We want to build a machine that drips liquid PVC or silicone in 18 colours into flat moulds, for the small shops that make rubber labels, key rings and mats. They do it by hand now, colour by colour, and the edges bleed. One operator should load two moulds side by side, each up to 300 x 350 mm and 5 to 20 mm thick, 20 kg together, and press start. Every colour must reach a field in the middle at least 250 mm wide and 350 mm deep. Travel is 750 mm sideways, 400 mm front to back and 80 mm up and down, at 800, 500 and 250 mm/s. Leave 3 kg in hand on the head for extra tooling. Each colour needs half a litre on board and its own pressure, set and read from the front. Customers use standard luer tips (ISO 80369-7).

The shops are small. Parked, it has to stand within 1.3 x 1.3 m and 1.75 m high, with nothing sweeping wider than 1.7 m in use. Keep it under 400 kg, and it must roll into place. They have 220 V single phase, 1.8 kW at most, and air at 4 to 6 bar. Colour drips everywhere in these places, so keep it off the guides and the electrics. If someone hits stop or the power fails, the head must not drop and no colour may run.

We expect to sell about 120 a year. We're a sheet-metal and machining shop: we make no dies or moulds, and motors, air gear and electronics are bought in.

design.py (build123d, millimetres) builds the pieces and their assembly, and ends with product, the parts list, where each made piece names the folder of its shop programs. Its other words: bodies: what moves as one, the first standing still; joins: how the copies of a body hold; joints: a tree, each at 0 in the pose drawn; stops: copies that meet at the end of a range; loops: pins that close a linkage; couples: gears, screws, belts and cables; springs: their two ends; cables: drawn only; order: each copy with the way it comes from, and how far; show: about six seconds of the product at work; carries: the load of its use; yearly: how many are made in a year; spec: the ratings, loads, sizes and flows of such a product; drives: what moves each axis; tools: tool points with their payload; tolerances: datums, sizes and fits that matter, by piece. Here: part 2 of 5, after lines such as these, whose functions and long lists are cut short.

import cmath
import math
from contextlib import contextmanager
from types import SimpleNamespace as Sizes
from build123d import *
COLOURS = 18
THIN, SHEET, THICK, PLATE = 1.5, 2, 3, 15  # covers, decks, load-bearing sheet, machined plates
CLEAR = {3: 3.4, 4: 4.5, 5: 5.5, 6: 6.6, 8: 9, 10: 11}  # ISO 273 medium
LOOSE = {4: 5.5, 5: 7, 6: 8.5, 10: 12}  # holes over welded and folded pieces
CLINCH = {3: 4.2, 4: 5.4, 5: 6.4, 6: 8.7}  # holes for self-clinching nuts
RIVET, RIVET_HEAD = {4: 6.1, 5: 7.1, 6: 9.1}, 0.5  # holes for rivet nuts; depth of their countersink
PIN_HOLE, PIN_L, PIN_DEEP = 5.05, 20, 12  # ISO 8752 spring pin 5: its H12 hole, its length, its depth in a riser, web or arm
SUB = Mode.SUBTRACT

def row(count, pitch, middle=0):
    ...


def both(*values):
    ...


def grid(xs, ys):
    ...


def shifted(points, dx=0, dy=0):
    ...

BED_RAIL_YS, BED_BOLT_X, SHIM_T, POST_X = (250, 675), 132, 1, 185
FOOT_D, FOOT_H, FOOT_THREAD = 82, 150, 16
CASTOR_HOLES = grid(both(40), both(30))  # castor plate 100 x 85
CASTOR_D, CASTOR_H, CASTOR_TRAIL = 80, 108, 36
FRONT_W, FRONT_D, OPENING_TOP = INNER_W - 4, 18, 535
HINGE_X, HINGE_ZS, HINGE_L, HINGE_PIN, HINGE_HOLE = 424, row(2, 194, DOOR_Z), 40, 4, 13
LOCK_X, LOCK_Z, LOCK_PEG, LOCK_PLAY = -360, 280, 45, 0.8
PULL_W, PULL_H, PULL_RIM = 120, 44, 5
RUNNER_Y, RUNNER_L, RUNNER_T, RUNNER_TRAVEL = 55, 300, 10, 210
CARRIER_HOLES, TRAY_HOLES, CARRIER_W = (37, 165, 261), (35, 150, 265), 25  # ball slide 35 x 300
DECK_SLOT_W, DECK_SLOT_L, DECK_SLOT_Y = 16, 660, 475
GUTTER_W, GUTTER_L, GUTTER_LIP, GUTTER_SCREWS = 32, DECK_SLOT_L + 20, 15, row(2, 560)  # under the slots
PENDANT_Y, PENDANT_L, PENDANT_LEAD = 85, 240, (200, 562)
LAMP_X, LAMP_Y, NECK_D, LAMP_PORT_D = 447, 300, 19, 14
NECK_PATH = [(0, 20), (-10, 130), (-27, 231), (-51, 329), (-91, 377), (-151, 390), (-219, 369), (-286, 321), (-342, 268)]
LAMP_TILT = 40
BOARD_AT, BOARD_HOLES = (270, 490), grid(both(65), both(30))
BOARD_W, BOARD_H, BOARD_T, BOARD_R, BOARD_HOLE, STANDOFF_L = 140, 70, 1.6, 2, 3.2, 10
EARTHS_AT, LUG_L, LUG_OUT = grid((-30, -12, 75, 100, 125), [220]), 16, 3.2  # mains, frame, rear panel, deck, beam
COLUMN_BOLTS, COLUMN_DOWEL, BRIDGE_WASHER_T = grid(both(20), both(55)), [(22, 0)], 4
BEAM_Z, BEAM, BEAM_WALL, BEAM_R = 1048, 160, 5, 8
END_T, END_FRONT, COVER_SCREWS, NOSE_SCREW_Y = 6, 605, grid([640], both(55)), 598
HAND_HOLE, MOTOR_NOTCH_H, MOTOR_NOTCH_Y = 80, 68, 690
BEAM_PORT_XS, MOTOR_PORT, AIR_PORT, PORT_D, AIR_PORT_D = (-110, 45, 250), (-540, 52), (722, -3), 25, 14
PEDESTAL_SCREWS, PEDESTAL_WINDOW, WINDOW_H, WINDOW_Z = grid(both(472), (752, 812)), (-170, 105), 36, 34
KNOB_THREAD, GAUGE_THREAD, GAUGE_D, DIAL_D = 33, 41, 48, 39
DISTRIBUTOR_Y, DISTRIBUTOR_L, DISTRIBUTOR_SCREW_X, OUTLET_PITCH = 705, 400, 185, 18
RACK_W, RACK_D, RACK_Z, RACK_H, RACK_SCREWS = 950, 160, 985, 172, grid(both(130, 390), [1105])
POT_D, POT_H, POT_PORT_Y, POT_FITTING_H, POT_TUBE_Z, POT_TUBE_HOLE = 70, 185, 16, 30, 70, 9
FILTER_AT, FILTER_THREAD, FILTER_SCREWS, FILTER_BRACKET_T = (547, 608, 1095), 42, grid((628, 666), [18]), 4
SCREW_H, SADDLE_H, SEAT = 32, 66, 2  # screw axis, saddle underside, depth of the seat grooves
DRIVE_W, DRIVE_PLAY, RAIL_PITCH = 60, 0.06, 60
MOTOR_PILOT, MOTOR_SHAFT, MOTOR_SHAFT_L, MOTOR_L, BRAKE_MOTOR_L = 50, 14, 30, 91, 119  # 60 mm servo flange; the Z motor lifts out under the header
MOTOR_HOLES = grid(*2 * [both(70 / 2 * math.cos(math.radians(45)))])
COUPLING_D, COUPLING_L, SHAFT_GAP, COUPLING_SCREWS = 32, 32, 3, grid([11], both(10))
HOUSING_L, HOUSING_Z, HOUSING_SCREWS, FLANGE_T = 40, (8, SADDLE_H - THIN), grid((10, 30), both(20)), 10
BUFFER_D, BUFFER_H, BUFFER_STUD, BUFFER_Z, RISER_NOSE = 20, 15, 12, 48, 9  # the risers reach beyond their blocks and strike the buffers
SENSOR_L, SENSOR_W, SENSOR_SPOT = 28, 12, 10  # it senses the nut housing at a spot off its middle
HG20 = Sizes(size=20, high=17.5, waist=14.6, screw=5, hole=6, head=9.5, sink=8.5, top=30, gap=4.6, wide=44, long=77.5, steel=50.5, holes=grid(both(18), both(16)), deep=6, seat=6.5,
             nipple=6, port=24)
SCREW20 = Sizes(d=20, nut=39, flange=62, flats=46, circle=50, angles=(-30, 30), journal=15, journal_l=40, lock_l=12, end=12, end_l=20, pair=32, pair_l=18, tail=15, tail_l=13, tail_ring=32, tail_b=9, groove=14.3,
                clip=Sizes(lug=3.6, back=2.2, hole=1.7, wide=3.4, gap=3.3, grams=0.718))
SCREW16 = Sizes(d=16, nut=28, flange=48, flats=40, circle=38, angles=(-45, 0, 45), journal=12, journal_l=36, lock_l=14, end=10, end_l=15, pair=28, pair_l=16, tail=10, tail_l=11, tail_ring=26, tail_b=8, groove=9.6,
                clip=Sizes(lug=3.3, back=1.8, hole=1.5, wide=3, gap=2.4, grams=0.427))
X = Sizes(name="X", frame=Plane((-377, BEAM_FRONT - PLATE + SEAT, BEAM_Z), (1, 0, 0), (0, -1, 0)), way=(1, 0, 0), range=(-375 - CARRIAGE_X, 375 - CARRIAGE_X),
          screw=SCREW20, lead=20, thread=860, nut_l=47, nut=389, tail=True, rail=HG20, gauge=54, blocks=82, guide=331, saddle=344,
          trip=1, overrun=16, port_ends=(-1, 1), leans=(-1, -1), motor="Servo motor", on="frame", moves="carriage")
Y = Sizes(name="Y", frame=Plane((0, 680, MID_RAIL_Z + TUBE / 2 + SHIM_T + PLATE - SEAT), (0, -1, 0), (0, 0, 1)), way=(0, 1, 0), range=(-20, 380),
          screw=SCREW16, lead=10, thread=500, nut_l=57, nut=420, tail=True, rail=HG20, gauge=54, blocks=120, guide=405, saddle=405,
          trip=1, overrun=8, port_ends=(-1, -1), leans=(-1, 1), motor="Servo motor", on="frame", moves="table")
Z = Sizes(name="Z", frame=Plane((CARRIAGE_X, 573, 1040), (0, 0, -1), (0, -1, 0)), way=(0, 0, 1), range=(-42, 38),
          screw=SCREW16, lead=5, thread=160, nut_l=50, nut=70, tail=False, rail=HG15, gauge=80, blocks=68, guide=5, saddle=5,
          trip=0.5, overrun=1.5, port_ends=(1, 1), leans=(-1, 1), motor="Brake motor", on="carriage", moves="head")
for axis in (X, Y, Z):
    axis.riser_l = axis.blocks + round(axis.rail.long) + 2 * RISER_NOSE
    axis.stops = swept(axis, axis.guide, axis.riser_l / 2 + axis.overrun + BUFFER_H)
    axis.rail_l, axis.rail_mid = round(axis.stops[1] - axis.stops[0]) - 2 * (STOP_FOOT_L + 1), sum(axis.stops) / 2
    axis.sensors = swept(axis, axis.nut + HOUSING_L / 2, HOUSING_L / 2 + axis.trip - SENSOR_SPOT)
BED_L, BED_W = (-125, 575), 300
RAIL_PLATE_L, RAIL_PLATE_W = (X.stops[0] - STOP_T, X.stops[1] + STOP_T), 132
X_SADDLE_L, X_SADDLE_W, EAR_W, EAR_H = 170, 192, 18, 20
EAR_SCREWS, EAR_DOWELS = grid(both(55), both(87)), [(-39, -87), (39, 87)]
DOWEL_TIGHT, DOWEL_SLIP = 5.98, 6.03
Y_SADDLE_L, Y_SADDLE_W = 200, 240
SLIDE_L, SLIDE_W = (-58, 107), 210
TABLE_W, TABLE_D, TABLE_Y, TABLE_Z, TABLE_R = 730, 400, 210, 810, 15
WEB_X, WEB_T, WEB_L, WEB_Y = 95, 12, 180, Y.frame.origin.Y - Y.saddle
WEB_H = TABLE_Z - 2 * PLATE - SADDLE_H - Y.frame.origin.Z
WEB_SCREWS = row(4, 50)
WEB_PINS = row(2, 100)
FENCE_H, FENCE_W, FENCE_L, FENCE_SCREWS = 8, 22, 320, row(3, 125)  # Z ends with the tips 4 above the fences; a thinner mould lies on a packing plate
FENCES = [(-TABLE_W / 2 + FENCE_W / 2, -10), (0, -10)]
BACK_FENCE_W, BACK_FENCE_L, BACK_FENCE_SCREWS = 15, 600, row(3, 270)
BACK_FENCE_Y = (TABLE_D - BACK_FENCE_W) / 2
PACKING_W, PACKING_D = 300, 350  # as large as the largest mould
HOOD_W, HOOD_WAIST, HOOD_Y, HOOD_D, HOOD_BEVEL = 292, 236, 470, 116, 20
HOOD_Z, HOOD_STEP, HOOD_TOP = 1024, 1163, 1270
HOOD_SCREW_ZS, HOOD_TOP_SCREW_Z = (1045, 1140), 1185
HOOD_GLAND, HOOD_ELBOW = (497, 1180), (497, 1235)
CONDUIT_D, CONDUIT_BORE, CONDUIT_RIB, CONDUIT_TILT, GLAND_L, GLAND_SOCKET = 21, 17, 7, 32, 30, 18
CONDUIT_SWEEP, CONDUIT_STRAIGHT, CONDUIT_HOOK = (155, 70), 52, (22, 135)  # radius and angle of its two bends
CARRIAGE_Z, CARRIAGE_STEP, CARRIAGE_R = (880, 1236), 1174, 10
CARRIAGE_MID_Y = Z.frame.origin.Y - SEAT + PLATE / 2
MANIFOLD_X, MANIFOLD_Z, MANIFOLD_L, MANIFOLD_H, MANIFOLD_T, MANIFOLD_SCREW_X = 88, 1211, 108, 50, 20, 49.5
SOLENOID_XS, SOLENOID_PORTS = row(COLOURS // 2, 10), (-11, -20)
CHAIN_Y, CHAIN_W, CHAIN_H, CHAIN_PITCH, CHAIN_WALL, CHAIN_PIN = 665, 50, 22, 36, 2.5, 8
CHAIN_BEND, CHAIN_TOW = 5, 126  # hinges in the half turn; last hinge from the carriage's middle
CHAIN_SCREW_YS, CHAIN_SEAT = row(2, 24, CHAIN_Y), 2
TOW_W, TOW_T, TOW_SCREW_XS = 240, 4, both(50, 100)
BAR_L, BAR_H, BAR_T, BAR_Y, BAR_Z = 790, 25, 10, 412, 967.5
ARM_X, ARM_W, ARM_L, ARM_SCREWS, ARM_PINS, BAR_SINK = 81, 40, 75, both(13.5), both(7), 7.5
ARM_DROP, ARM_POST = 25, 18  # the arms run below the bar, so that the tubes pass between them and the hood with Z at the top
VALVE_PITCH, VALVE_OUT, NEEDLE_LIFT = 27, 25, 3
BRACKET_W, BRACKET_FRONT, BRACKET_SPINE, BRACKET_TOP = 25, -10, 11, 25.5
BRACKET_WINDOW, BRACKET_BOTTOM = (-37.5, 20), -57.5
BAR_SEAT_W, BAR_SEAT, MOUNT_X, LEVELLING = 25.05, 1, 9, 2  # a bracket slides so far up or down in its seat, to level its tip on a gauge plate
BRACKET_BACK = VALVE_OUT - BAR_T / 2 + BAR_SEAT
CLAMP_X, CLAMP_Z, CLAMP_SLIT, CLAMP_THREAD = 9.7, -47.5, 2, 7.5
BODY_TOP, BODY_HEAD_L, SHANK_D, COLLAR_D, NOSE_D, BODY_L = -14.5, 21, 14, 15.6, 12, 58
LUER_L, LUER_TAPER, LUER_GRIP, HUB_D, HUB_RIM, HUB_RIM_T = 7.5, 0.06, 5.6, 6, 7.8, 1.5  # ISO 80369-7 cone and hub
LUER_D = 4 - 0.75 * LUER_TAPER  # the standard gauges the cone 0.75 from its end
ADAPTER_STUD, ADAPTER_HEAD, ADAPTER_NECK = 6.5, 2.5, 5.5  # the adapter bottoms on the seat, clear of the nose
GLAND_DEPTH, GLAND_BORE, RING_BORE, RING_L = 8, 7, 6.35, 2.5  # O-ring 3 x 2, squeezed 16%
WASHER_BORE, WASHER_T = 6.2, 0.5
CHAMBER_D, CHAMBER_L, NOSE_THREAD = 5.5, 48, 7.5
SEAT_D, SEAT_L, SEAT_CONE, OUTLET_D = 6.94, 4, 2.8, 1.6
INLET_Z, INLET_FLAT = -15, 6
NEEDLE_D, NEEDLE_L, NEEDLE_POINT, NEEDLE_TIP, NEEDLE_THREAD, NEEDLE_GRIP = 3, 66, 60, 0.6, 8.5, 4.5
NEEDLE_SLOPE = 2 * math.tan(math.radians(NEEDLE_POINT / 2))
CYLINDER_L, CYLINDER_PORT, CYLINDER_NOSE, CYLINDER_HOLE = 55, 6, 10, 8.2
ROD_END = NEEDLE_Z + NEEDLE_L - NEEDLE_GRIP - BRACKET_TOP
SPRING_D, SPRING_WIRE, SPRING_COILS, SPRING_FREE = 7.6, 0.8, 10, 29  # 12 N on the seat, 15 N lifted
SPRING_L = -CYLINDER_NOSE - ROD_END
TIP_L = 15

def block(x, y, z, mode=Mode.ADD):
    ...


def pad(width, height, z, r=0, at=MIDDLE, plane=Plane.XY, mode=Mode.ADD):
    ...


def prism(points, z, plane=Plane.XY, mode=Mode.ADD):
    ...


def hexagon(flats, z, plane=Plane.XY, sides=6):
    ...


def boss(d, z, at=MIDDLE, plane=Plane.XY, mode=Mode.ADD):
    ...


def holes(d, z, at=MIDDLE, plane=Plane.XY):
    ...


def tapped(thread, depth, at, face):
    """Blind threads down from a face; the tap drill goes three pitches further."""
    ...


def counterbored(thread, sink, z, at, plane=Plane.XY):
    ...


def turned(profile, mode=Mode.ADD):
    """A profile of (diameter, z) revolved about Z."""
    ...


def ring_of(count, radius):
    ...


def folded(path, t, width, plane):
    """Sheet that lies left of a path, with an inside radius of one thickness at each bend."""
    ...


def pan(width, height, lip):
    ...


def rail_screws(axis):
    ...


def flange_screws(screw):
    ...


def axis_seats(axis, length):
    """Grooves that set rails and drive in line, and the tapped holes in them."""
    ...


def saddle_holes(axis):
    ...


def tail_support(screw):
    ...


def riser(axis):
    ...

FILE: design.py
def make_tail_support_20():
    return tail_support(SCREW20)


def make_tail_support_16():
    return tail_support(SCREW16)


def make_x_riser():
    return riser(X)


def make_y_riser():
    return riser(Y)


def make_z_riser():
    return riser(Z)


# ---------------------------------------------------------------- Y axis and table
BED_BOLTS = grid([Y.frame.origin.Y - y for y in BED_RAIL_YS], both(BED_BOLT_X))
BED_PINS = [(Y.frame.origin.Y - y, WEB_X) for y in BED_RAIL_YS]
GUTTERS = grid([Y.frame.origin.Y - DECK_SLOT_Y], both(WEB_X))
GUTTER_HOLES = [(x + dx, y) for x, y in GUTTERS for dx in GUTTER_SCREWS]
TABLE_SCREWS = shifted(grid(both(WEB_X), WEB_SCREWS), dy=WEB_Y - TABLE_Y)
TABLE_PINS = grid(both(WEB_X), [WEB_Y - TABLE_Y])
FENCE_HOLES = [(x, y + dy) for x, y in FENCES for dy in FENCE_SCREWS] + grid(BACK_FENCE_SCREWS, [BACK_FENCE_Y])


def make_bed():
    with BuildPart() as bed:
        pad(BED_L[1] - BED_L[0], BED_W, (SEAT - PLATE, SEAT), 10, [(sum(BED_L) / 2, 0)])
        axis_seats(Y, BED_L)
        holes(CLEAR[10], (SEAT - PLATE, SEAT), BED_BOLTS)
        holes(PIN_HOLE, (SEAT - PLATE, SEAT), BED_PINS)
        holes(4, (SEAT - PLATE, SEAT), GUTTER_HOLES)
    return bed.part


def make_gutter():
    """It catches what falls through a slot of the deck, beside the rail and above the electrics."""
    # Its corners are shut with a bead of sealant, which is left out
    with BuildPart() as gutter:
        pan(GUTTER_L, GUTTER_W, GUTTER_LIP)
        holes(CLEAR[4], (-THIN, 0), grid(GUTTER_SCREWS, [0]), Plane.XZ)
    return gutter.part


def make_y_saddle():
    with BuildPart() as saddle:
        pad(Y_SADDLE_L, Y_SADDLE_W, (0, PLATE), 6)
        saddle_holes(Y)
        holes(6, (0, PLATE), grid(WEB_SCREWS, both(WEB_X)))
        holes(PIN_HOLE, (0, PLATE), grid(WEB_PINS, both(WEB_X)))
    return saddle.part


def make_table_web():
    with BuildPart() as web:
        block(WEB_L, WEB_T, (0, WEB_H))
        holes(CLEAR[6], (0, WEB_H), grid(WEB_SCREWS, [0]))
        holes(PIN_HOLE, (0, PIN_DEEP), grid(WEB_PINS, [0]))
        holes(PIN_HOLE, (WEB_H - PIN_DEEP, WEB_H))
    return web.part


def make_mould_table():
    with BuildPart() as table:
        pad(TABLE_W, TABLE_D, (-PLATE, 0), TABLE_R)
        counterbored(6, 6.5, (-PLATE, 0), TABLE_SCREWS)
        holes(5, (-PLATE, 0), FENCE_HOLES)
        holes(PIN_HOLE, (-PLATE, PIN_L / 2 - PLATE), TABLE_PINS)
    return table.part


def fence(length, width, screws):
    with BuildPart() as strip:
        block(length, width, (0, FENCE_H))
        counterbored(5, 5.5, (0, FENCE_H), grid(screws, [0]))
    return strip.part


def make_side_fence():
    return fence(FENCE_L, FENCE_W, FENCE_SCREWS)


def make_back_fence():
    return fence(BACK_FENCE_L, BACK_FENCE_W, BACK_FENCE_SCREWS)


def make_packing_plate():
    """It lifts a 5 mm mould level with the fences."""
    with BuildPart() as plate:
        pad(PACKING_W, PACKING_D, (0, THICK), 5)
    return plate.part


# ---------------------------------------------------------------- X axis and carriage
def make_rail_plate():
    with BuildPart() as plate:
        block(RAIL_PLATE_L, RAIL_PLATE_W, (SEAT - PLATE, SEAT))
        axis_seats(X, RAIL_PLATE_L)
    return plate.part


def make_x_saddle():
    """Its two ears reach round the beam cover."""
    with BuildPart() as saddle:
        top = PLATE + EAR_H
        block(X_SADDLE_L, X_SADDLE_W, (0, top))
        block(X_SADDLE_L, X_SADDLE_W - 2 * EAR_W, (PLATE, top), SUB)
        saddle_holes(X)
        tapped(8, 16, EAR_SCREWS, Plane.XY.offset(top))
        holes(DOWEL_TIGHT, (top - 12, top), EAR_DOWELS)
        holes(5.8, (0, top), EAR_DOWELS)
    return saddle.part


def on_carriage(points, z=0):
    """Points (x from the carriage's middle, height over z) in the Z axis' frame."""
    return [(Z.frame.origin.Z - z - up, x) for x, up in points]


def make_carriage_plate():
    with BuildPart() as plate:
        bottom, top, step = (Z.frame.origin.Z - z for z in (*CARRIAGE_Z, CARRIAGE_STEP))
        through, middle = (SEAT - PLATE, SEAT), SEAT - PLATE / 2
        wide, narrow = HOOD_W - 2 * THIN, HOOD_WAIST - 2 * THIN
        block((top, bottom), narrow, through)
        block((top, step), wide, through)
        fillet([plate.edges().filter_by(Axis.Z).sort_by_distance((step, y, 0))[0] for y in both(narrow / 2)], CARRIAGE_R)
        axis_seats(Z, (top, bottom))
        counterbored(8, 8.5, through, on_carriage(EAR_SCREWS, BEAM_Z))
        holes(DOWEL_SLIP, through, on_carriage(EAR_DOWELS, BEAM_Z))
        holes(4, through, on_carriage(grid(both(*row(2, 2 * MANIFOLD_SCREW_X, MANIFOLD_X)), [MANIFOLD_Z])))
        tapped(4, 10, grid(TOW_SCREW_XS, [0]), Plane((top, 0, middle), (0, 1, 0), (-1, 0, 0)))
        for side in both(1):
            for width, heights in ((narrow, HOOD_SCREW_ZS), (wide, [HOOD_TOP_SCREW_Z])):
                tapped(4, 10, on_carriage(grid([0], heights)), Plane((0, side * width / 2, middle), (1, 0, 0), (0, side, 0)))
    return plate.part


def make_tow_plate():
    with BuildPart() as plate:
        block(TOW_W, (-5.5, CHAIN_Y + CHAIN_W / 2 - CARRIAGE_MID_Y), (0, TOW_T))
        fillet(plate.edges().filter_by(Axis.Z), 3)
        holes(CLEAR[4], (0, TOW_T), grid(TOW_SCREW_XS, [0]))
        holes(4, (0, TOW_T), shifted(grid(both(CHAIN_TOW - CHAIN_PITCH / 2), CHAIN_SCREW_YS), dy=-CARRIAGE_MID_Y))
    return plate.part


def make_hood():
    """One blank: a T-shaped face, four cheeks and a bevelled top. Its origin is on the face, at the step."""
    with BuildPart() as hood:
        bottom, top, bend = HOOD_Z - HOOD_STEP, HOOD_TOP - HOOD_STEP, 2 * THIN
        brow = top - HOOD_BEVEL
        for width, high in ((HOOD_WAIST, (bottom, -bend)), (HOOD_W, (0, brow - bend))):
            folded([(-width / 2, HOOD_D), (-width / 2, 0), (width / 2, 0), (width / 2, HOOD_D)], THIN, high, Plane.XY)
        block(HOOD_WAIST - 2 * bend, (0, THIN), (-bend, 0))
        folded([(HOOD_D, top), (HOOD_BEVEL, top), (0, brow), (0, 0)], THIN, HOOD_W - 2 * bend, Plane.YZ)
        cheek = [(bend + 1, brow - bend), (HOOD_D, brow - bend), (HOOD_D, top), (HOOD_BEVEL, top), (bend + 1, brow + bend + 1)]
        for side in both(1):
            prism(cheek, (side * (HOOD_W / 2 - THIN), side * HOOD_W / 2), Plane.YZ)
        cheeks = Plane.YZ.shift_origin((0, -HOOD_Y, -HOOD_STEP))
        holes(LOOSE[4], HOOD_W, grid([CARRIAGE_MID_Y], (*HOOD_SCREW_ZS, HOOD_TOP_SCREW_Z)), cheeks)
        holes(20.2, HOOD_W, [HOOD_GLAND], cheeks)
        holes(12.2, HOOD_W, [HOOD_ELBOW], cheeks)
    return hood.part


# ---------------------------------------------------------------- Z slide and valves
BAR_SCREW_XS, BAR_PINS = [x + dx for x in both(ARM_X) for dx in ARM_SCREWS], grid(both(ARM_X), ARM_PINS)


def make_z_slide():
    with BuildPart() as slide:
        pad(SLIDE_L[1] - SLIDE_L[0], SLIDE_W, (0, PLATE), 6, [(sum(SLIDE_L) / 2, 0)])
        saddle_holes(Z)
        holes(6, (0, PLATE), shifted(on_carriage(grid(BAR_SCREW_XS, [BAR_Z - ARM_DROP])), -Z.saddle))
        holes(PIN_HOLE, (0, PLATE), shifted(on_carriage(BAR_PINS, BAR_Z - ARM_DROP), -Z.saddle))
    return slide.part


def make_bar_arm():
    """A shank that is bolted to the slide, and a post at its front end for the bar."""
    with BuildPart() as arm:
        post = (ARM_L - ARM_POST, ARM_L)
        block(ARM_W, BAR_H, (0, ARM_L))
        block(ARM_W, (BAR_H / 2, BAR_H / 2 + ARM_DROP), post)
        holes(CLEAR[6], (0, ARM_L), grid(ARM_SCREWS, [0]))
        holes(6, post, grid(ARM_SCREWS, [ARM_DROP]))
        for end, level in (((0, PIN_DEEP), 0), ((ARM_L - PIN_DEEP, ARM_L), ARM_DROP)):
            holes(PIN_HOLE, end, shifted(grid([0], ARM_PINS), dy=level))
    return arm.part


def make_valve_bar():
    with BuildPart() as bar:
        block(BAR_L, BAR_H, BAR_T)
        pad(BAR_SEAT_W, BAR_H, (BAR_T / 2 - BAR_SEAT, BAR_T / 2), at=grid(row(COLOURS, VALVE_PITCH), [0]), mode=SUB)
        counterbored(6, BAR_SINK, BAR_T, grid(BAR_SCREW_XS, [0]))
        holes(PIN_HOLE, BAR_T, BAR_PINS)
        holes(3, BAR_T, grid(row(COLOURS, VALVE_PITCH, MOUNT_X), [0]))
        holes(6, BAR_T, grid(both(290, 340), [0]))  # for extra tooling
    return bar.part


def make_valve_bracket():
    """A slotted back on the bar, an arm for the cylinder and a slit clamp for the valve body."""
    with BuildPart() as bracket:
        clamp = (BRACKET_BOTTOM, BRACKET_WINDOW[0])
        block(BRACKET_W, (BRACKET_FRONT, BRACKET_BACK), (BRACKET_BOTTOM, BRACKET_TOP))
        block(BRACKET_W, (BRACKET_FRONT, BRACKET_SPINE), BRACKET_WINDOW, SUB)
        with BuildSketch(Plane.XZ.offset(-BRACKET_BACK)):
            with Locations((MOUNT_X, 0)):
                SlotCenterToCenter(2 * LEVELLING, CLEAR[3], rotation=90)
        extrude(amount=BRACKET_BACK - BRACKET_SPINE, mode=SUB)
        holes(CYLINDER_HOLE, (BRACKET_WINDOW[1], BRACKET_TOP))
        holes(SHANK_D, clamp)
        block((0, BRACKET_W), CLAMP_SLIT, clamp, SUB)
        holes(CLEAR[3], (0, -BRACKET_FRONT), [(CLAMP_X, CLAMP_Z)], Plane.XZ)
        tapped(3, CLAMP_THREAD, [(CLAMP_X, CLAMP_Z)], Plane.XZ)
    return bracket.part


SHANK_FIT, COLLAR_Z = SHANK_D - 0.04, BRACKET_BOTTOM - BODY_TOP
BODY_NOSE = [(NOSE_D - 1, -BODY_L), (NOSE_D, 0.5 - BODY_L), (NOSE_D, COLLAR_Z - 2), (COLLAR_D, COLLAR_Z - 2)]
BODY_SHANK = [(COLLAR_D, COLLAR_Z), (SHANK_FIT, COLLAR_Z), (SHANK_FIT, -0.5), (SHANK_FIT - 1, 0)]
NEEDLE_PROFILE = [(NEEDLE_TIP, 0), (NEEDLE_D, (NEEDLE_D - NEEDLE_TIP) / NEEDLE_SLOPE), (NEEDLE_D, NEEDLE_L - 0.4), (NEEDLE_D - 0.8, NEEDLE_L)]
GLAND_FLATS, GLAND_HEAD, GLAND_NECK, GLAND_THREAD = 10, 3, 6.6, (-5, -1.5)
GLAND_PROFILE = [(GLAND_NECK, 0.2 - GLAND_DEPTH), (GLAND_NECK, GLAND_THREAD[0]), (8, GLAND_THREAD[0] + 0.7), (8, GLAND_THREAD[1]), (GLAND_NECK, GLAND_THREAD[1]), (GLAND_NECK, 0)]


def make_valve_body():
    with BuildPart() as body:
        turned([(0, -BODY_L), *BODY_NOSE, *BODY_SHANK, (0, 0)])
        holes(CHAMBER_D, (-CHAMBER_L, 0))
        holes(GLAND_BORE, (-BODY_L, -CHAMBER_L))
        holes(8, (-BODY_L, NOSE_THREAD - BODY_L))  # M8 x 1 adapter
        holes(WASHER_BORE, (-GLAND_DEPTH - RING_L - WASHER_T, 0))
        holes(RING_BORE, (-GLAND_DEPTH - RING_L, 0))
        holes(GLAND_BORE, (-GLAND_DEPTH, 0))
        holes(8, (1.5 - GLAND_DEPTH, 0))  # M8 x 1 gland
        block(SHANK_D, (-SHANK_D, -INLET_FLAT), (-BODY_HEAD_L, 0), SUB)
        holes(5, (0, INLET_FLAT), [(0, INLET_Z)], Plane.XZ)  # M5 inlet
    return body.part


def make_valve_seat():
    """A wear part, clamped between the body's shoulder and the luer adapter; its two faces seal."""
    with BuildPart() as seat:
        turned([(OUTLET_D, -SEAT_L), (SEAT_D, -SEAT_L), (SEAT_D, 0), (SEAT_CONE, 0), (OUTLET_D, (OUTLET_D - SEAT_CONE) / NEEDLE_SLOPE)])
    return seat.part


def make_valve_spring():
    """It sits round the rod, between the cylinder's nose and a washer, and shuts the valve without air."""
    with BuildPart() as spring:
        boss(SPRING_D, (0, SPRING_L))
        holes(SPRING_D - 2 * SPRING_WIRE, (0, SPRING_L))
    return spring.part


def make_valve_needle():
    with BuildPart() as needle:
        turned([(0, 0), *NEEDLE_PROFILE, (0, NEEDLE_L)])
    return needle.part


def make_valve_gland():
    with BuildPart() as gland:
        turned([(0, GLAND_PROFILE[0][1]), *GLAND_PROFILE, (0, 0)])
        hexagon(GLAND_FLATS, (0, GLAND_HEAD))
        holes(CLEAR[NEEDLE_D], (-GLAND_DEPTH, GLAND_HEAD))
    return gland.part


def make_valve_board():
    with BuildPart() as board:
        pad(BOARD_W, BOARD_H, (0, BOARD_T), BOARD_R)
        holes(BOARD_HOLE, (0, BOARD_T), BOARD_HOLES)
    return board.part


# ---------------------------------------------------------------- bought: fasteners
# Bought parts have their outer sizes and their mounting; balls, springs, windings and contacts are left out
CAP_HEADS = {3: (5.5, 2.5), 4: (7, 3), 5: (8.5, 4), 6: (10, 5), 8: (13, 6), 10: (16, 8)}  # ISO 4762: head, key
BUTTON_HEADS = {3: (5.7, 1.65, 2), 4: (7.6, 2.2, 2.5), 5: (9.5, 2.75, 3), 6: (10.5, 3.3, 4)}  # ISO 7380: head, height, key
NUTS = {4: (7, 3.2), 10: (16, 8.4), 16: (24, 14.8)}  # ISO 4032: flats, height
THIN_NUTS = {3: (5.5, 1.5), 8: (13, 4)}  # ISO 4035: flats, height
CLINCH_NUTS = {3: (6.3, 1.5), 4: (7.9, 2), 5: (8.7, 2), 6: (11, 4)}  # body, height
RIVET_THREADS = {4: (-4.2, -8.7), 5: (-4.3, -9.8), 6: (-6.7, -13.2)}  # below the face, once the nut is set


def sleeve(outside, inside, z):
    with BuildPart() as ring:
        boss(outside, z)
        holes(inside, z)
    return ring.part


def hexagon_nut(thread, flats, high, sides=6):
    with BuildPart() as nut:
        hexagon(flats, (0, high), sides=sides)
        holes(thread, (0, high))
    return nut.part


def make_cap_screw(d, length):
    head, key = CAP_HEADS[d]
    with BuildPart() as screw:
        turned([(0, -length), (d, -length), (d, 0), (head, 0), (head, d), (0, d)])
        with BuildSketch(Plane.XY.offset(d)):
            RegularPolygon(key / 2, 6, major_radius=False)
        extrude(amount=-0.55 * d, mode=SUB)
    return screw.part


def make_button_screw(d, length):
    head, high, key = BUTTON_HEADS[d]
    with BuildPart() as screw:
        turned([(0, -length), (d, -length), (d, 0), (head, 0), (head, 0.3 * high), (1.3 * key, high), (0, high)])
        with BuildSketch(Plane.XY.offset(high)):
            RegularPolygon(key / 2, 6, major_radius=False)
        extrude(amount=-0.6 * high, mode=SUB)
    return screw.part


def make_nut(d):
    return hexagon_nut(d, *NUTS[d])


def make_thin_nut(d):
    return hexagon_nut(d, *THIN_NUTS[d])


def make_clinch_nut(d):
    shank, (body, high) = CLINCH[d], CLINCH_NUTS[d]
    with BuildPart() as nut:
        turned([(d, -0.9), (shank, -0.9), (shank, 0), (body, 0), (body, high), (d, high)])
    return nut.part


def make_rivet_nut(d):
    # As set, but without the collar that folds out behind the wall
    hole, neck, (start, end) = RIVET[d], d + 0.7, RIVET_THREADS[d]
    with BuildPart() as nut:
        turned([(neck, 0), (neck, start), (d, start), (d, end), (hole, end), (hole, -RIVET_HEAD), (hole + 2 * RIVET_HEAD, 0)])
    return nut.part


def make_bed_shim():
    return sleeve(30, 10.5, (0, SHIM_T))


def make_bridge_washer():
    return sleeve(25, 10.5, (0, BRIDGE_WASHER_T))


def make_panel_nut(d):
    return hexagon_nut(d, d + 3, 3)


def make_standoff():
    return sleeve(4.2, 3, (0, STANDOFF_L))


def make_lock_washer():
    return sleeve(8, 4.3, (0, 0.5))


def make_earth_lug():
    with BuildPart() as lug:
        boss(8, (0.5, 1.3))
        block(4, (0, LUG_L), (0.5, 1.3))
        boss(5, (-LUG_L, -8), [(0, LUG_OUT)], Plane.XZ)
        holes(4.3, (0, 1.3))
    return lug.part


def make_grommet(hole, bore, wall):
    with BuildPart() as grommet:
        lip, bead = hole + 3, hole + 2
        turned([(bore, 2), (lip, 2), (lip, 0), (hole, 0), (hole, -wall), (bead, -wall), (hole, -wall - 2), (bore, -wall - 2)])
    return grommet.part


def make_hand_hole_cap():
    with BuildPart() as cap:
        add(make_grommet(HAND_HOLE, HAND_HOLE - 6, END_T))
        boss(HAND_HOLE, (0, 2))
    return cap.part


def make_edge_trim():
    with BuildPart() as trim:
        wide, high = PEDESTAL_WINDOW[1] - PEDESTAL_WINDOW[0], WINDOW_H
        pad(wide, high, (-THICK, 0), 6)
        for lip in ((0, 1), (-THICK - 1, -THICK)):
            pad(wide + 8, high + 8, lip, 10)
        pad(wide - 3, high - 3, (-THICK - 1, 1), 4.5, mode=SUB)
    return trim.part


def make_dowel(d, length):
    with BuildPart() as pin:
        boss(d, (0, length))
        chamfer(pin.edges().filter_by(GeomType.CIRCLE), d / 10)
    return pin.part


def make_spring_pin():
    """As it sits in its hole."""
    with BuildPart() as pin:
        boss(PIN_HOLE, (-PIN_L, 0))
        chamfer(pin.edges().filter_by(GeomType.CIRCLE), 0.4)
        holes(PIN_HOLE - 2, (-PIN_L, 0))
        block((0, PIN_HOLE), 0.6, (-PIN_L, 0), SUB)
    return pin.part


# ---------------------------------------------------------------- bought: guides and drives
# Nothing comes off for greasing X, from under the beam, or Z, from under the hood with the head down; Y is reached through the rear panel.
# The blocks have nipples; the ball screws are greased on their threads.
END_CAP_IN, PORT_DEEP, NIPPLE_STUD = 1.5, 7, 5.5


def rail_section(rail, play=0):
    w, n, h = rail.size / 2 + play, rail.waist / 2 + play, rail.high
    half = [(w, -play), (w, 0.45 * h), (n, 0.58 * h), (n, 0.68 * h), (w, 0.8 * h), (w, h + play)]
    return half + [(-y, z) for y, z in half[::-1]]


def make_rail(axis):
    with BuildPart() as rail:
        prism(rail_section(axis.rail), axis.rail_l, Plane.YZ)
        with Locations(*[(x, 0, axis.rail.high) for x in rail_screws(axis)]):
            CounterBoreHole(axis.rail.hole / 2, axis.rail.head / 2, axis.rail.sink)
    return rail.part


def grease_port(rail, side):
    """A size 20 block takes its nipple in one end, leaning to a side; a size 15 block in either side of that end cap."""
    if rail is HG20:
        return Plane((rail.long / 2, 0, rail.port), (0, side, 0), (1, 0, 0))
    return Plane(((rail.long + rail.steel) / 4, side * (rail.wide - END_CAP_IN) / 2, rail.port), (1, 0, 0), (0, side, 0))


def make_block(axis):
    rail = axis.rail
    with BuildPart() as carriage:
        block(rail.steel, rail.wide, (rail.gap, rail.top))
        block(rail.long, rail.wide - END_CAP_IN, (rail.gap, rail.top - 1))  # end caps with wipers
        prism(rail_section(rail, 0.1), rail.long, Plane.YZ, SUB)
        holes(rail.screw, (rail.top - rail.deep, rail.top), rail.holes)
        for side in both(1):
            holes(rail.nipple, (-PORT_DEEP, 0), plane=grease_port(rail, side))
    return carriage.part


def make_grease_nipple(d):
    """The M6 one leans 45 degrees toward +x."""
    with BuildPart() as head:
        turned([(0, 2.5), (5.8, 2.5), (5.8, 5), (5, 6.4), (5, 7.8), (6.5, 8.8), (6.5, 10), (3.2, 12.5), (0, 12.5)])
    with BuildPart() as nipple:
        boss(d, (-NIPPLE_STUD, 0))
        hexagon(1.5 * d, (0, 8 if d == 6 else 3))
        with Locations(Pos(0, 0, 4.5) * Rot(0, 45, 0) if d == 6 else Pos(0, 0, -2)):
            add(head.part)
    return nipple.part


def make_buffer():
    with BuildPart() as buffer:
        boss(BUFFER_D, (0, BUFFER_H))
        fillet(buffer.edges().sort_by(Axis.Z)[-1], 2)
        boss(6, (-BUFFER_STUD, 0))
    return buffer.part


def make_ball_screw(axis):
    s = axis.screw
    with BuildPart() as screw:
        boss(s.d, (0, axis.thread))
        boss(s.journal, (-s.journal_l, 0))
        boss(s.end, (-s.journal_l - s.end_l, 0))
        if axis.tail:
            groove = (axis.thread + s.tail_b, axis.thread + s.tail_b + 1.1)
            boss(s.tail, (0, axis.thread + s.tail_l))
            holes(s.d, groove)
            boss(s.groove, groove)
        ends = screw.edges().filter_by(GeomType.CIRCLE).sort_by(Axis.Z)
        chamfer([ends[0], ends[-1]], 0.5)
    return screw.part


def make_ball_nut(axis):
    s = axis.screw
    with BuildPart() as nut:
        boss(s.flange, (-FLANGE_T, 0))
        block(s.flange, s.flats, (-FLANGE_T, 0), Mode.INTERSECT)
        holes(CLEAR[5], (-FLANGE_T, 0), flange_screws(s))
        boss(s.nut - 0.02, (0, axis.nut_l - FLANGE_T))  # g6
        chamfer(nut.edges().filter_by(GeomType.CIRCLE).sort_by(Axis.Z)[-1], 0.8)
        holes(s.d + 0.4, (-FLANGE_T, axis.nut_l))
    return nut.part


def make_fixed_bearing_inner(screw):
    return sleeve(screw.journal + 5.5, screw.journal, (-screw.pair_l, 0))


def make_fixed_bearing_outer(screw):
    return sleeve(screw.pair, screw.journal + 5.6, (-screw.pair_l, 0))


def make_tail_bearing_inner(screw):
    return sleeve(screw.tail + 0.32 * (screw.tail_ring - screw.tail), screw.tail, (0, screw.tail_b))


def make_tail_bearing_outer(screw):
    return sleeve(screw.tail_ring, screw.tail + 0.32 * (screw.tail_ring - screw.tail) + 0.1, (0, screw.tail_b))


def make_circlip(screw):
    """DIN 471, sprung into its groove."""
    size, inner = screw.clip, screw.groove / 2
    across = (size.gap + size.wide) / 2
    with BuildPart() as clip:
        with BuildSketch() as flat:
            with Locations((0, 0.2 * size.back)):
                Circle(inner + 0.8 * size.back)
            with Locations(*grid(both(across), [-0.6 * inner])):
                Rectangle(size.wide, inner + size.lug, align=(Align.CENTER, Align.MAX))
            Circle(inner + size.lug, mode=Mode.INTERSECT)
            Circle(inner, mode=SUB)
            Rectangle(size.gap, inner + 2 * size.lug, align=(Align.CENTER, Align.MAX), mode=SUB)
            fillet(flat.vertices(), 0.15 * size.back)
            with Locations(*grid(both(across), [-math.sqrt((inner + size.lug - size.hole) ** 2 - across**2)])):
                Circle(size.hole / 2, mode=SUB)
        extrude(amount=1)
    return clip.part


def make_lock_nut(screw):
    return hexagon_nut(screw.journal, screw.journal + 7, 9)


def make_coupling(screw):
    """The screw enters from +z, the motor from -z; a screw across each hub's slit clamps it."""
    with BuildPart() as coupling:
        boss(COUPLING_D, COUPLING_L)
        holes(COUPLING_D + 1, 6)
        boss(COUPLING_D - 4, 6)  # disc pack
        holes(screw.end, (0, COUPLING_L))
        holes(MOTOR_SHAFT, (-COUPLING_L, 0))
        for side in both(1):
            block((0, COUPLING_D), 1, (side * 3, side * COUPLING_L), SUB)
        holes(3, (0, COUPLING_D), COUPLING_SCREWS, Plane.XZ)
        holes(CLEAR[3], (-COUPLING_D, 0), COUPLING_SCREWS, Plane.XZ)
        holes(6, (-COUPLING_D, -5), COUPLING_SCREWS, Plane.XZ)
    return coupling.part


PLUG_H = 37  # over the motor's axis
MOTOR_PLUGS, BRAKE_MOTOR_PLUGS = {"motor": 50, "encoder": MOTOR_L - 12}, {"motor": 50, "brake": 80, "encoder": BRAKE_MOTOR_L - 12}  # from its face


def motor_case(length, plugs):
    """Flange on z = 0, body toward -z, plugs on +y."""
    with BuildPart() as case:
        pad(DRIVE_W, DRIVE_W, (25 - length, 0), 4)
        pad(12, 12, (-length, -8), 3, grid(both(25.5), both(25.5)), mode=SUB)  # room for the flange screws
        boss(56, (-length, 25 - length))  # encoder cap
        boss(MOTOR_PILOT - 0.02, (0, 3))
        for back in plugs.values():
            block(22, (24, PLUG_H + 6), (-back - 8, 8 - back))
        holes(CLEAR[5], (-8, 0), MOTOR_HOLES)
        holes(MOTOR_SHAFT + 0.1, (-72, 3))
        holes(33, (-60, -14))  # stator bore
    return case.part


def make_servo_motor():
    return motor_case(MOTOR_L, MOTOR_PLUGS)


def make_brake_motor():
    return motor_case(BRAKE_MOTOR_L, BRAKE_MOTOR_PLUGS)


def make_motor_rotor():
    with BuildPart() as rotor:
        boss(MOTOR_SHAFT, (-71.7, MOTOR_SHAFT_L))
        chamfer(rotor.edges().filter_by(GeomType.CIRCLE), 0.5)
        boss(32, (-59.7, -14.3))
    return rotor.part


def make_limit_sensor():
    with BuildPart() as sensor:
        pad(SENSOR_L, SENSOR_W, (0, 7), 1)
        holes(3.2, (0, 7))
        holes(6.2, (4, 7))
    return sensor.part


TIE_W = 42


def chain_link(bars):
    """Eyes at the origin, pins one pitch along x; +z is the outside of the loop."""
    with BuildPart() as link:
        for side in both(1):
            for x, inset in ((5, 0), (CHAIN_PITCH - 5, CHAIN_WALL + 0.25)):
                with BuildSketch(Plane.XZ.offset(side * (CHAIN_W / 2 - inset))):
                    with Locations((x, 0)):
                        SlotCenterToCenter(10, CHAIN_H)
                extrude(amount=-side * CHAIN_WALL)
            boss(CHAIN_PIN, (side * (CHAIN_W / 2 - 4), side * CHAIN_W / 2), [(CHAIN_PITCH, 0)], Plane.XZ)
        holes(CHAIN_PIN + 0.2, CHAIN_W, plane=Plane.XZ)
        middle = tuple(row(2, 12, CHAIN_PITCH / 2))
        block(middle, CHAIN_W, CHAIN_H)
        block(middle, CHAIN_W - 4 * CHAIN_WALL - 0.5, tuple(side * (CHAIN_H / 2 - CHAIN_WALL * (side in bars)) for side in both(1)), SUB)
        if len(bars) == 1:
            block((-CHAIN_H, middle[0]) if 1 in bars else (middle[1], 2 * CHAIN_PITCH), CHAIN_W, CHAIN_H, SUB)
            tongue = (2, middle[0]) if 1 in bars else (middle[1], CHAIN_PITCH - 2)
            block(tongue, TIE_W, (bars[0] * (CHAIN_H / 2 - CHAIN_WALL), bars[0] * (CHAIN_H / 2 - 1)))
            anchors = [(CHAIN_PITCH / 2, y - CHAIN_Y) for y in CHAIN_SCREW_YS]
            holes(CLEAR[4], CHAIN_H, anchors)
            holes(8.5, CHAIN_H - 2 * CHAIN_SEAT, anchors)
    return link.part


def make_chain_link():
    return chain_link((-1, 1))


def make_chain_fixed_end():
    return chain_link((1,))


def make_chain_moving_end():
    return chain_link((-1,))

def make_cable_tie():
    with BuildPart() as tie:
        pad(TIE_W + 2, CHAIN_H - 2, 3.6, 1, [(0, -1)], Plane.YZ)
        block(3.6, TIE_W, (1 - CHAIN_H / 2, CHAIN_H / 2 - 3), SUB)
        block(5, 5, (CHAIN_H / 2 - 3, CHAIN_H / 2))
    return tie.part


# ---------------------------------------------------------------- bought: air and colour
FITTING_H, ELBOW_OUT, ELBOW_UP, SPRING_WASHER_T = 16, 9, 22, 0.8


def make_valve_cylinder():
    with BuildPart() as barrel:
        turned([(0, -CYLINDER_NOSE), (8, -CYLINDER_NOSE), (8, 0), (11, 0), (11, CYLINDER_L - 7), (13, CYLINDER_L - 7), (13, CYLINDER_L), (0, CYLINDER_L)])
        hexagon(15, (0, 2 * CYLINDER_PORT))
        holes(10, (14, 20 + NEEDLE_LIFT + 1))
        holes(5.06, (-10, 14))
        holes(2, (14, CYLINDER_L))
        holes(5, (CYLINDER_L - 5, CYLINDER_L))  # air to shut
        holes(5, (-7.5, -3), [(0, CYLINDER_PORT)], Plane.XZ)  # air to open
        holes(1.2, (CYLINDER_PORT, 14), [(0, 3.5)])
    return barrel.part


def make_cylinder_rod():
    with BuildPart() as piston:
        boss(5, (ROD_END, 15))
        boss(9.94, (15, 21))
        holes(NEEDLE_D, (ROD_END, ROD_END + 6))
    return piston.part


def make_stem_seal():
    with BuildPart() as ring:
        Torus(2.5, 1)
    return ring.part


def make_seal_washer():
    return sleeve(6, 3.2, (0, WASHER_T))


def make_spring_seat_washer():
    return sleeve(9, 3.2, (0, SPRING_WASHER_T))


def make_bracket_washer():
    return sleeve(7, 3.2, (0, WASHER_T))


def make_air_fitting():
    with BuildPart() as fitting:
        turned([(0, -3.5), (5, -3.5), (5, 0), (7.8, 0), (7.8, FITTING_H - 3), (6, FITTING_H - 3), (6, FITTING_H - 2), (8.5, FITTING_H - 2), (8.5, FITTING_H), (0, FITTING_H)])
        hexagon(8, (0, 4))
        holes(2.5, (-3.5, FITTING_H))
        holes(4, (4, FITTING_H))
    return fitting.part


def make_colour_elbow():
    with BuildPart() as elbow:
        boss(5, (-3.5, 0))
        hexagon(8, (0, 3))
        block(7, 7, (3, ELBOW_OUT))
        boss(9, (-ELBOW_UP, 4.5), [(0, ELBOW_OUT)], Plane.XZ)
        boss(11, (-ELBOW_UP, 8 - ELBOW_UP), [(0, ELBOW_OUT)], Plane.XZ)
        holes(2.5, (-3.5, ELBOW_OUT))
        holes(4, (-ELBOW_UP, 2), [(0, ELBOW_OUT)], Plane.XZ)
    return elbow.part


ADAPTER_HEX = (LUER_L + ADAPTER_NECK, LUER_L + ADAPTER_NECK + ADAPTER_HEAD)
ADAPTER_THREAD = (ADAPTER_HEX[1], ADAPTER_HEX[1] + ADAPTER_STUD)
TIP_NUT_BORE = (LUER_GRIP - HUB_RIM_T, ADAPTER_HEX[0] - 1)


def make_luer_adapter():
    """Its origin is the small end of the cone."""
    with BuildPart() as adapter:
        turned([(0, 0), (LUER_D, 0), (LUER_D + LUER_TAPER * LUER_L, LUER_L), (0, LUER_L)])
        boss(10, (LUER_L, ADAPTER_HEX[0]))  # M10 x 1
        hexagon(11, ADAPTER_HEX)
        boss(8, ADAPTER_THREAD)  # M8 x 1
        holes(OUTLET_D, (0, ADAPTER_THREAD[1]))
    return adapter.part


def make_dispensing_tip():
    with BuildPart() as tip:
        rim = TIP_NUT_BORE[0]
        turned([(0.8, -TIP_L), (1.3, -TIP_L), (1.3, -6), (4, -6), (HUB_D, -2), (HUB_D, rim), (HUB_RIM, rim), (HUB_RIM, LUER_GRIP),
                (LUER_D + LUER_TAPER * LUER_GRIP, LUER_GRIP), (LUER_D - 2 * LUER_TAPER, -2), (0.8, -4)])
    return tip.part


def make_tip_nut():
    """Its lip bears under the hub's rim and draws the tip up on the cone."""
    with BuildPart() as nut:
        boss(12, (TIP_NUT_BORE[0] - 1.5, TIP_NUT_BORE[1]))
        chamfer(nut.edges().sort_by(Axis.Z)[0], 1)
        holes(HUB_D + 0.3, (0, LUER_L))
        holes(10, TIP_NUT_BORE)  # M10 x 1
    return nut.part


def make_solenoid_manifold():
    with BuildPart() as manifold:
        block(MANIFOLD_L, MANIFOLD_H, (0, MANIFOLD_T))
        pad(9.4, 30, (MANIFOLD_T, MANIFOLD_T + 24), at=grid(SOLENOID_XS, [10]))
        boss(8, (MANIFOLD_T, MANIFOLD_T + 3), grid(SOLENOID_XS, SOLENOID_PORTS))
        holes(4, (10, MANIFOLD_T + 3), grid(SOLENOID_XS, SOLENOID_PORTS))
        holes(6, (8, MANIFOLD_T), grid(both(MANIFOLD_SCREW_X), [18]))  # supply and exhaust
        holes(CLEAR[4], (0, MANIFOLD_T), grid(both(MANIFOLD_SCREW_X), [0]))
    return manifold.part


def make_conduit_gland():
    with BuildPart() as gland:
        turned([(0, -8), (20, -8), (20, 0), (26, 0), (26, 10), (29, 10), (29, GLAND_L), (0, GLAND_L)])
        hexagon(27, (0, 6))
        holes(CONDUIT_BORE, (-8, GLAND_L))
        holes(CONDUIT_D, (GLAND_L - GLAND_SOCKET, GLAND_L))
        catch = GLAND_L - GLAND_SOCKET + CONDUIT_RIB + 4.5
        turned([(CONDUIT_D, catch), (CONDUIT_D - 1, catch), (CONDUIT_D, catch + 3)])  # claws behind the second rib
    return gland.part


def conduit_path():
    with BuildLine() as path:
        Line((-GLAND_SOCKET, 0), (0, 0))
        bend = JernArc((0, 0), (1, 0), *CONDUIT_SWEEP)
        straight = PolarLine(bend @ 1, CONDUIT_STRAIGHT, direction=bend % 1)
        JernArc(straight @ 1, straight % 1, *CONDUIT_HOOK)
    return path.wire()


def make_conduit():
    path = conduit_path()
    with BuildPart() as conduit:
        with BuildSketch(Plane.YZ.offset(-GLAND_SOCKET)):
            Circle(CONDUIT_D / 2 - 1)
            Circle(CONDUIT_BORE / 2, mode=SUB)
        sweep(path=path)
        along = [k / path.length for k in range(3, int(path.length) - 3, CONDUIT_RIB)]
        with Locations(*[Plane(path @ u, z_dir=path % u) for u in along]):
            add(sleeve(CONDUIT_D, CONDUIT_BORE + 1, 3))
    return conduit.part


def make_bulkhead_elbow():
    with BuildPart() as elbow:
        boss(12, (-12, 21))
        hexagon(15, (0, 4))
        boss(11, (-20, 0), [(0, 14)], Plane.XZ)
        holes(6, (-12, 18))
        holes(5.9, (-20, 0), [(0, 14)], Plane.XZ)
    return elbow.part


REGULATOR_D, REGULATOR_PORT, GAUGE_DEEP = 74, 9, 42  # behind the panel
ARBOR_D = 1.5


def make_regulator():
    """Inlet and pot outlet at the back, gauge outlet below."""
    with BuildPart() as regulator:
        pad(40, 40, (14 - REGULATOR_D, -THIN), 5)
        turned([(0, -THIN), (KNOB_THREAD, -THIN), (KNOB_THREAD, 8), (30, 8), (29, 28), (26, 30), (0, 30)])
        holes(3, (12, 30), ring_of(10, 15.3))
        boss(11, (-REGULATOR_D, -50), grid([0], both(REGULATOR_PORT)))
        boss(11, (0, 32), [(0, -48)], Plane.XZ)
    return regulator.part


def make_regulator_nut():
    return hexagon_nut(KNOB_THREAD, 40, 6, sides=12)


def make_gauge_case():
    with BuildPart() as case:
        turned([(0, -GAUGE_DEEP), (11, -GAUGE_DEEP), (11, -24), (GAUGE_THREAD, -24), (GAUGE_THREAD, 0), (GAUGE_D, 0), (GAUGE_D, 3), (GAUGE_D - 5, 6), (DIAL_D, 6), (DIAL_D, 3), (0, 3)])
        boss(ARBOR_D, (3, 5))
    return case.part


def make_gauge_dial():
    with BuildPart() as dial:
        boss(DIAL_D, (3, 4))
        holes(ARBOR_D + 1, (3, 4))
        with BuildSketch(Plane.XY.offset(4)):
            with PolarLocations(16, 11, start_angle=-45, angular_range=270, endpoint=True):
                Rectangle(4, 0.8)
        extrude(amount=-0.4, mode=SUB)
    return dial.part


def make_gauge_pointer():
    with BuildPart() as pointer:
        prism([(-11, -11.5), (5, 3), (3, 5), (-11.5, -11)], (4, 4.8))
        boss(4.5, (4, 5.5))
        holes(ARBOR_D, (4, 5))
    return pointer.part


def make_gauge_ring():
    return sleeve(GAUGE_D, GAUGE_THREAD, (0, 6))


def make_air_distributor():
    with BuildPart() as bar:
        block(DISTRIBUTOR_L, 30, (0, 30))
        boss(11, (30, 44), grid(row(COLOURS, OUTLET_PITCH), [0]))
        holes(CLEAR[6], (0, 30), grid(both(DISTRIBUTOR_SCREW_X), [0]))
        for side in both(1):
            holes(13.16, (side * (DISTRIBUTOR_L / 2 - 10), side * DISTRIBUTOR_L), [(0, 15)], Plane.YZ)  # G1/4
        holes(13.16, (5, 15), [(0, 15)], Plane.XZ)  # G1/4
    return bar.part


def make_safety_valve():
    """It blows off below the pots' rating, whatever the regulators do."""
    with BuildPart() as valve:
        turned([(0, -8), (13.16, -8), (13.16, 0), (15, 0), (15, 34), (6, 34), (6, 40), (0, 40)])  # G1/4
        hexagon(17, (0, 8))
        holes(5, 15, [(0, 15)], Plane.YZ)
    return valve.part


DUMP_L, BRANCH_L, BRANCH_ZS, BRANCH_OUT = 41, 54, (15, 33), 22


def make_dump_valve():
    with BuildPart() as valve:
        boss(13.16, (-8, 0))  # G1/4
        hexagon(17, (0, 6))
        block(22, (-12, 55), (6, DUMP_L))
        pad(22, 29, (-90, -55), 3, [(0, 23.5)], Plane.XZ)  # coil
        holes(13.16, (DUMP_L - 10, DUMP_L))  # G1/4
    return valve.part


def make_branch_fitting():
    with BuildPart() as branch:
        boss(13.16, (-8, 0))  # G1/4
        hexagon(17, (0, 6))
        boss(16, (6, BRANCH_L))
        boss(12, (0, BRANCH_OUT), grid([0], BRANCH_ZS), Plane.YZ)
        holes(8, (-8, BRANCH_L))
        holes(6, (0, BRANCH_OUT), grid([0], BRANCH_ZS), Plane.YZ)
    return branch.part


def make_pressure_switch():
    with BuildPart() as switch:
        boss(13.16, (-8, 0))  # G1/4
        hexagon(24, (0, 10))
        boss(22, (10, 45))
    return switch.part


POT_TOP = RACK_Z + THICK + POT_H
POT_PORT_Z, POT_PORTS = POT_TOP + POT_FITTING_H, grid([0], both(POT_PORT_Y))


def make_colour_pot():
    """Air enters the rear port of the lid; a dip tube leads to the front one."""
    with BuildPart() as pot:
        lid = POT_H - 14
        turned([(0, 0), (POT_D - 4, 0), (POT_D, 2), (POT_D, lid), (POT_D + 6, lid), (POT_D + 6, POT_H), (0, POT_H), (0, lid), (POT_D - 3, lid), (POT_D - 3, 3), (0, 3)])
        boss(6, (8, lid), POT_PORTS[:1])
        holes(4, (8, POT_H), POT_PORTS)
        holes(9.73, (POT_H - 8, POT_H), POT_PORTS)  # G1/8
    return pot.part


def pot_fitting():
    boss(9.73, (-7, 0))  # G1/8
    hexagon(14, (0, 5))
    boss(11, (5, POT_FITTING_H))


def make_pot_valve():
    """A quarter turn shuts off one pot's air and vents that pot."""
    with BuildPart() as valve:
        pot_fitting()
        boss(14, (-12, 8), [(0, 14)], Plane.XZ)
        block(5, (12, 22), (5, 23))  # handle
        holes(4, (-7, POT_FITTING_H))
    return valve.part


def make_pot_coupling():
    """Both halves shut when it is parted, so that a vented pot lifts out to be filled on a bench."""
    with BuildPart() as coupling:
        pot_fitting()
        boss(15, (10, 22))  # sleeve
        holes(4, (-7, POT_FITTING_H))
    return coupling.part


FILTER_PORT_Z, FILTER_GAUGE_Z = BEAM_Z + AIR_PORT[1] - FILTER_AT[2], -44
BONNET_SPIGOT, BOWL_SPIGOT = (-22, -30), (-80, -72)


def make_filter_body():
    with BuildPart() as body:
        pad(58, 58, (-80, -22), 8)
        boss(26, 66, [(0, FILTER_PORT_Z)], Plane.XZ)
        boss(15, (-48, 0), [(0, FILTER_PORT_Z)], Plane.XZ)
        holes(13.16, (23, 33), [(0, FILTER_PORT_Z)], Plane.XZ)  # G1/4
        holes(9.73, (21, 29), [(0, FILTER_GAUGE_Z)], Plane.YZ)  # G1/8
        holes(FILTER_THREAD, BONNET_SPIGOT)
        holes(FILTER_THREAD, BOWL_SPIGOT)
    return body.part


def make_filter_knob():
    with BuildPart() as knob:
        pad(58, 58, (-22, -14), 8)
        turned([(0, -14), (56, -14), (50, 0), (FILTER_THREAD, 0), (FILTER_THREAD, 12), (41, 12), (40, 56), (35, 60), (0, 60)])
        holes(4, (22, 60), ring_of(12, 21))
        boss(FILTER_THREAD, BONNET_SPIGOT)
    return knob.part


def make_filter_bowl():
    with BuildPart() as bowl:
        turned([(0, -184), (7, -184), (7, -176), (14, -176), (14, -168), (42, -166), (54, -156), (56, -80), (0, -80)])
        pad(9, 9, (-148, -104), at=ring_of(4, 29), mode=SUB)  # sight slots in the guard
        boss(FILTER_THREAD, BOWL_SPIGOT)
        holes(FILTER_THREAD - 5, (-160, BOWL_SPIGOT[1]))
    return bowl.part


def make_filter_gauge():
    with BuildPart() as gauge:
        turned([(0, -7), (9.73, -7), (9.73, 0), (14, 0), (14, 10), (46, 12), (46, 34), (48, 34), (48, 42), (DIAL_D, 42), (DIAL_D, 39), (0, 39)])
        boss(ARBOR_D, (39, 41))
    return gauge.part


def make_filter_elbow():
    with BuildPart() as elbow:
        boss(13.16, (-8, 0))  # G1/4
        boss(22, (0, 10))
        boss(17, (10, 30))
        boss(15, (0, 34), [(0, 20)], Plane.XZ)
        holes(8, (0, 34), [(0, 20)], Plane.XZ)
    return elbow.part


def make_filter_nut():
    return hexagon_nut(FILTER_THREAD, 50, 7, sides=12)


# ---------------------------------------------------------------- bought: cabinet hardware
def make_levelling_foot():
    with BuildPart() as foot:
        turned([(0, 0), (FOOT_D, 0), (FOOT_D, 5), (FOOT_D - 14, 13), (30, 21), (22, 22), (22, 30), (FOOT_THREAD, 32), (FOOT_THREAD, FOOT_H), (0, FOOT_H)])
        hexagon(22, (52, 64))
    return foot.part


def make_castor_fork():
    with BuildPart() as fork:
        axle = CASTOR_D / 2 - CASTOR_H
        prism([(26, -13), (-30, -13), (-CASTOR_TRAIL - 13, axle), (-CASTOR_TRAIL - 6, axle - 12), (10 - CASTOR_TRAIL, axle - 10), (26, -26)], 42, Plane.YZ)
        block(37, 2 * CASTOR_D, (-CASTOR_H, -16), SUB)
        boss(64, (-13, -3))
        pad(100, 85, (-3, 0), 8)
        holes(CLEAR[8], (-3, 0), CASTOR_HOLES)
        boss(10, 54, [(-CASTOR_TRAIL, axle)], Plane.YZ)
    return fork.part


def make_castor_wheel():
    with BuildPart() as wheel:
        boss(CASTOR_D, 30)
        fillet(wheel.edges().filter_by(GeomType.CIRCLE), 5)
        boss(24, 36.5)
        holes(10.1, 37)
    return wheel.part


def hinge_leaf(side, knuckles):
    """Backs on z = 0, pin along y."""
    with BuildPart() as leaf:
        pad(15, HINGE_L, (0, THIN), 3, [(side * 12, 0)])
        for low, high in knuckles:
            boss(2 * HINGE_PIN - 0.6, (-high, -low), [(0, HINGE_PIN)], Plane.XZ)
            block((side * 1.5, side * 8), (low, high), (0, THIN))
        holes(CLEAR[4], (0, THIN), grid([side * HINGE_HOLE], both(HINGE_HOLE)))
        boss(4 if side > 0 else 4.1, HINGE_L, [(0, HINGE_PIN)], Plane.XZ, Mode.ADD if side > 0 else SUB)
    return leaf.part


def make_hinge_frame_leaf():
    return hinge_leaf(1, [(-HINGE_L / 2, -8.2), (8.2, HINGE_L / 2)])


def make_hinge_door_leaf():
    return hinge_leaf(-1, [(-8, 8)])


LOCK_GRIP = -FRONT_D - SHEET - LOCK_PLAY


def make_lock_body():
    with BuildPart() as lock:
        pad(30, 87, (0, 4), 14, [(0, 25)])
        pad(19, 48, (2.5, 4), 9, [(0, 38)], mode=SUB)
        boss(19, (LOCK_GRIP + 0.2, 0))
        boss(8, (-5, 0), [(0, LOCK_PEG)])
        holes(12.1, (LOCK_GRIP, 4))
    return lock.part


def make_lock_plug():
    with BuildPart() as plug:
        boss(12, (LOCK_GRIP, 4.2))
        boss(17, (4.2, 5.5))
        block(1.5, 8, (2, 5.5), SUB)
        block(5.5, 5.5, (LOCK_GRIP - 2.3, LOCK_GRIP))
        holes(4, (LOCK_GRIP - 2.3, LOCK_GRIP + 4))
    return plug.part


def make_lock_cam():
    with BuildPart() as cam:
        pad(58, 16, (LOCK_GRIP - 2.5, LOCK_GRIP), 5, [(-21, 0)])
        block(5.6, 5.6, (LOCK_GRIP - 2.5, LOCK_GRIP), SUB)
    return cam.part


def make_drawer_pull():
    with BuildPart() as pull:
        wide, high = PULL_W - 2 * PULL_RIM, PULL_H - 2 * PULL_RIM
        pad(PULL_W, PULL_H, (0, 2), 3)
        pad(wide, high, (-15, 0), 2)
        for side in both(1):
            prism([(side * high / 2, -THIN), (side * (high / 2 + 0.6), -THIN), (side * high / 2, -6)], 30, Plane.YZ)  # barbs
        pad(wide - 3, high - 3, (-13.5, 2), 1, mode=SUB)
        block(wide, (3, high / 2), (0, 2))  # finger lip
    return pull.part


RUNNER_WEB, RUNNER_BALLS = 1.2, grid(both(14.8), [5.8])


def make_runner_channel():
    """Its front end is the origin; it opens toward +z."""
    with BuildPart() as channel:
        length = (-RUNNER_L, 0)
        block(length, 35, (0, 9.2))
        fillet(channel.edges().filter_by(Axis.X).group_by(Axis.Z)[0], RUNNER_WEB)
        block(length, 29.6, (RUNNER_WEB, RUNNER_T), SUB)
        block(length, 32.6, (RUNNER_WEB, 8), SUB)
        holes(4, length, RUNNER_BALLS, Plane.YZ)
        boss(4, (-79.5, -4.5), RUNNER_BALLS, Plane.YZ)  # the rows of balls
        block((-RUNNER_L, RUNNER_WEB - RUNNER_L), 12, (0, 8))  # back stop
        holes(4.3, (0, RUNNER_WEB), [(-x, 0) for x in CARRIER_HOLES])
    return channel.part


def make_runner_bar():
    with BuildPart() as bar:
        length = (3 - RUNNER_L, 0)
        block(length, 26.6, (3.2, RUNNER_T))
        fillet(bar.edges().filter_by(Axis.X).group_by(Axis.Z)[-1], RUNNER_WEB)
        block(length, 24.2, (0, RUNNER_T - RUNNER_WEB), SUB)
        holes(4.1, length, RUNNER_BALLS, Plane.YZ)
        holes(4.3, (0, RUNNER_T), [(-x, 0) for x in TRAY_HOLES])
    return bar.part


def make_lamp_neck():
    with BuildPart() as neck:
        tilt = math.radians(LAMP_TILT)
        with BuildLine(Plane.XZ) as path:
            Spline(*NECK_PATH, tangents=[(0, 1), (-math.sin(tilt), -math.cos(tilt))])
        with BuildSketch(Plane.XY.offset(NECK_PATH[0][1])):
            Circle(NECK_D / 2)
        sweep(path=path.line)
        boss(NECK_D + 3, (0, NECK_PATH[0][1] + 2))
        boss(12, (-8, 0))
    return neck.part


def make_lamp_head():
    with BuildPart() as head:
        turned([(0, 0), (24, 0), (24, 8), (44, 11), (44, 20), (40, 20), (40, 58), (37, 58), (37, 80), (31, 80), (31, 76), (0, 76)])
    return head.part


def make_lamp_grip():
    return sleeve(54, 40, (20, 58))


def make_pendant():
    """It hangs by the bar of its loop, whose underside is the origin; display and keys face +z."""
    with BuildPart() as pendant:
        pad(130, 86, 36, 16, [(0, -63)])
        pad(96, 150, 28, 14, [(0, 75 - PENDANT_L)])
        fillet(pendant.faces().sort_by(Axis.Z)[-1].edges() + pendant.faces().sort_by(Axis.Z)[0].edges(), 3)
        pad(84, 48, 12, 20, [(0, -14)])
        pad(60, 20, 12, 4, [(0, -10)], mode=SUB)
        pad(96, 58, (16.5, 18), 3, [(0, -63)], mode=SUB)
        pad(15, 13, (14, 15.5), at=grid(row(4, 20), row(5, 19, -172)))
    return pendant.part
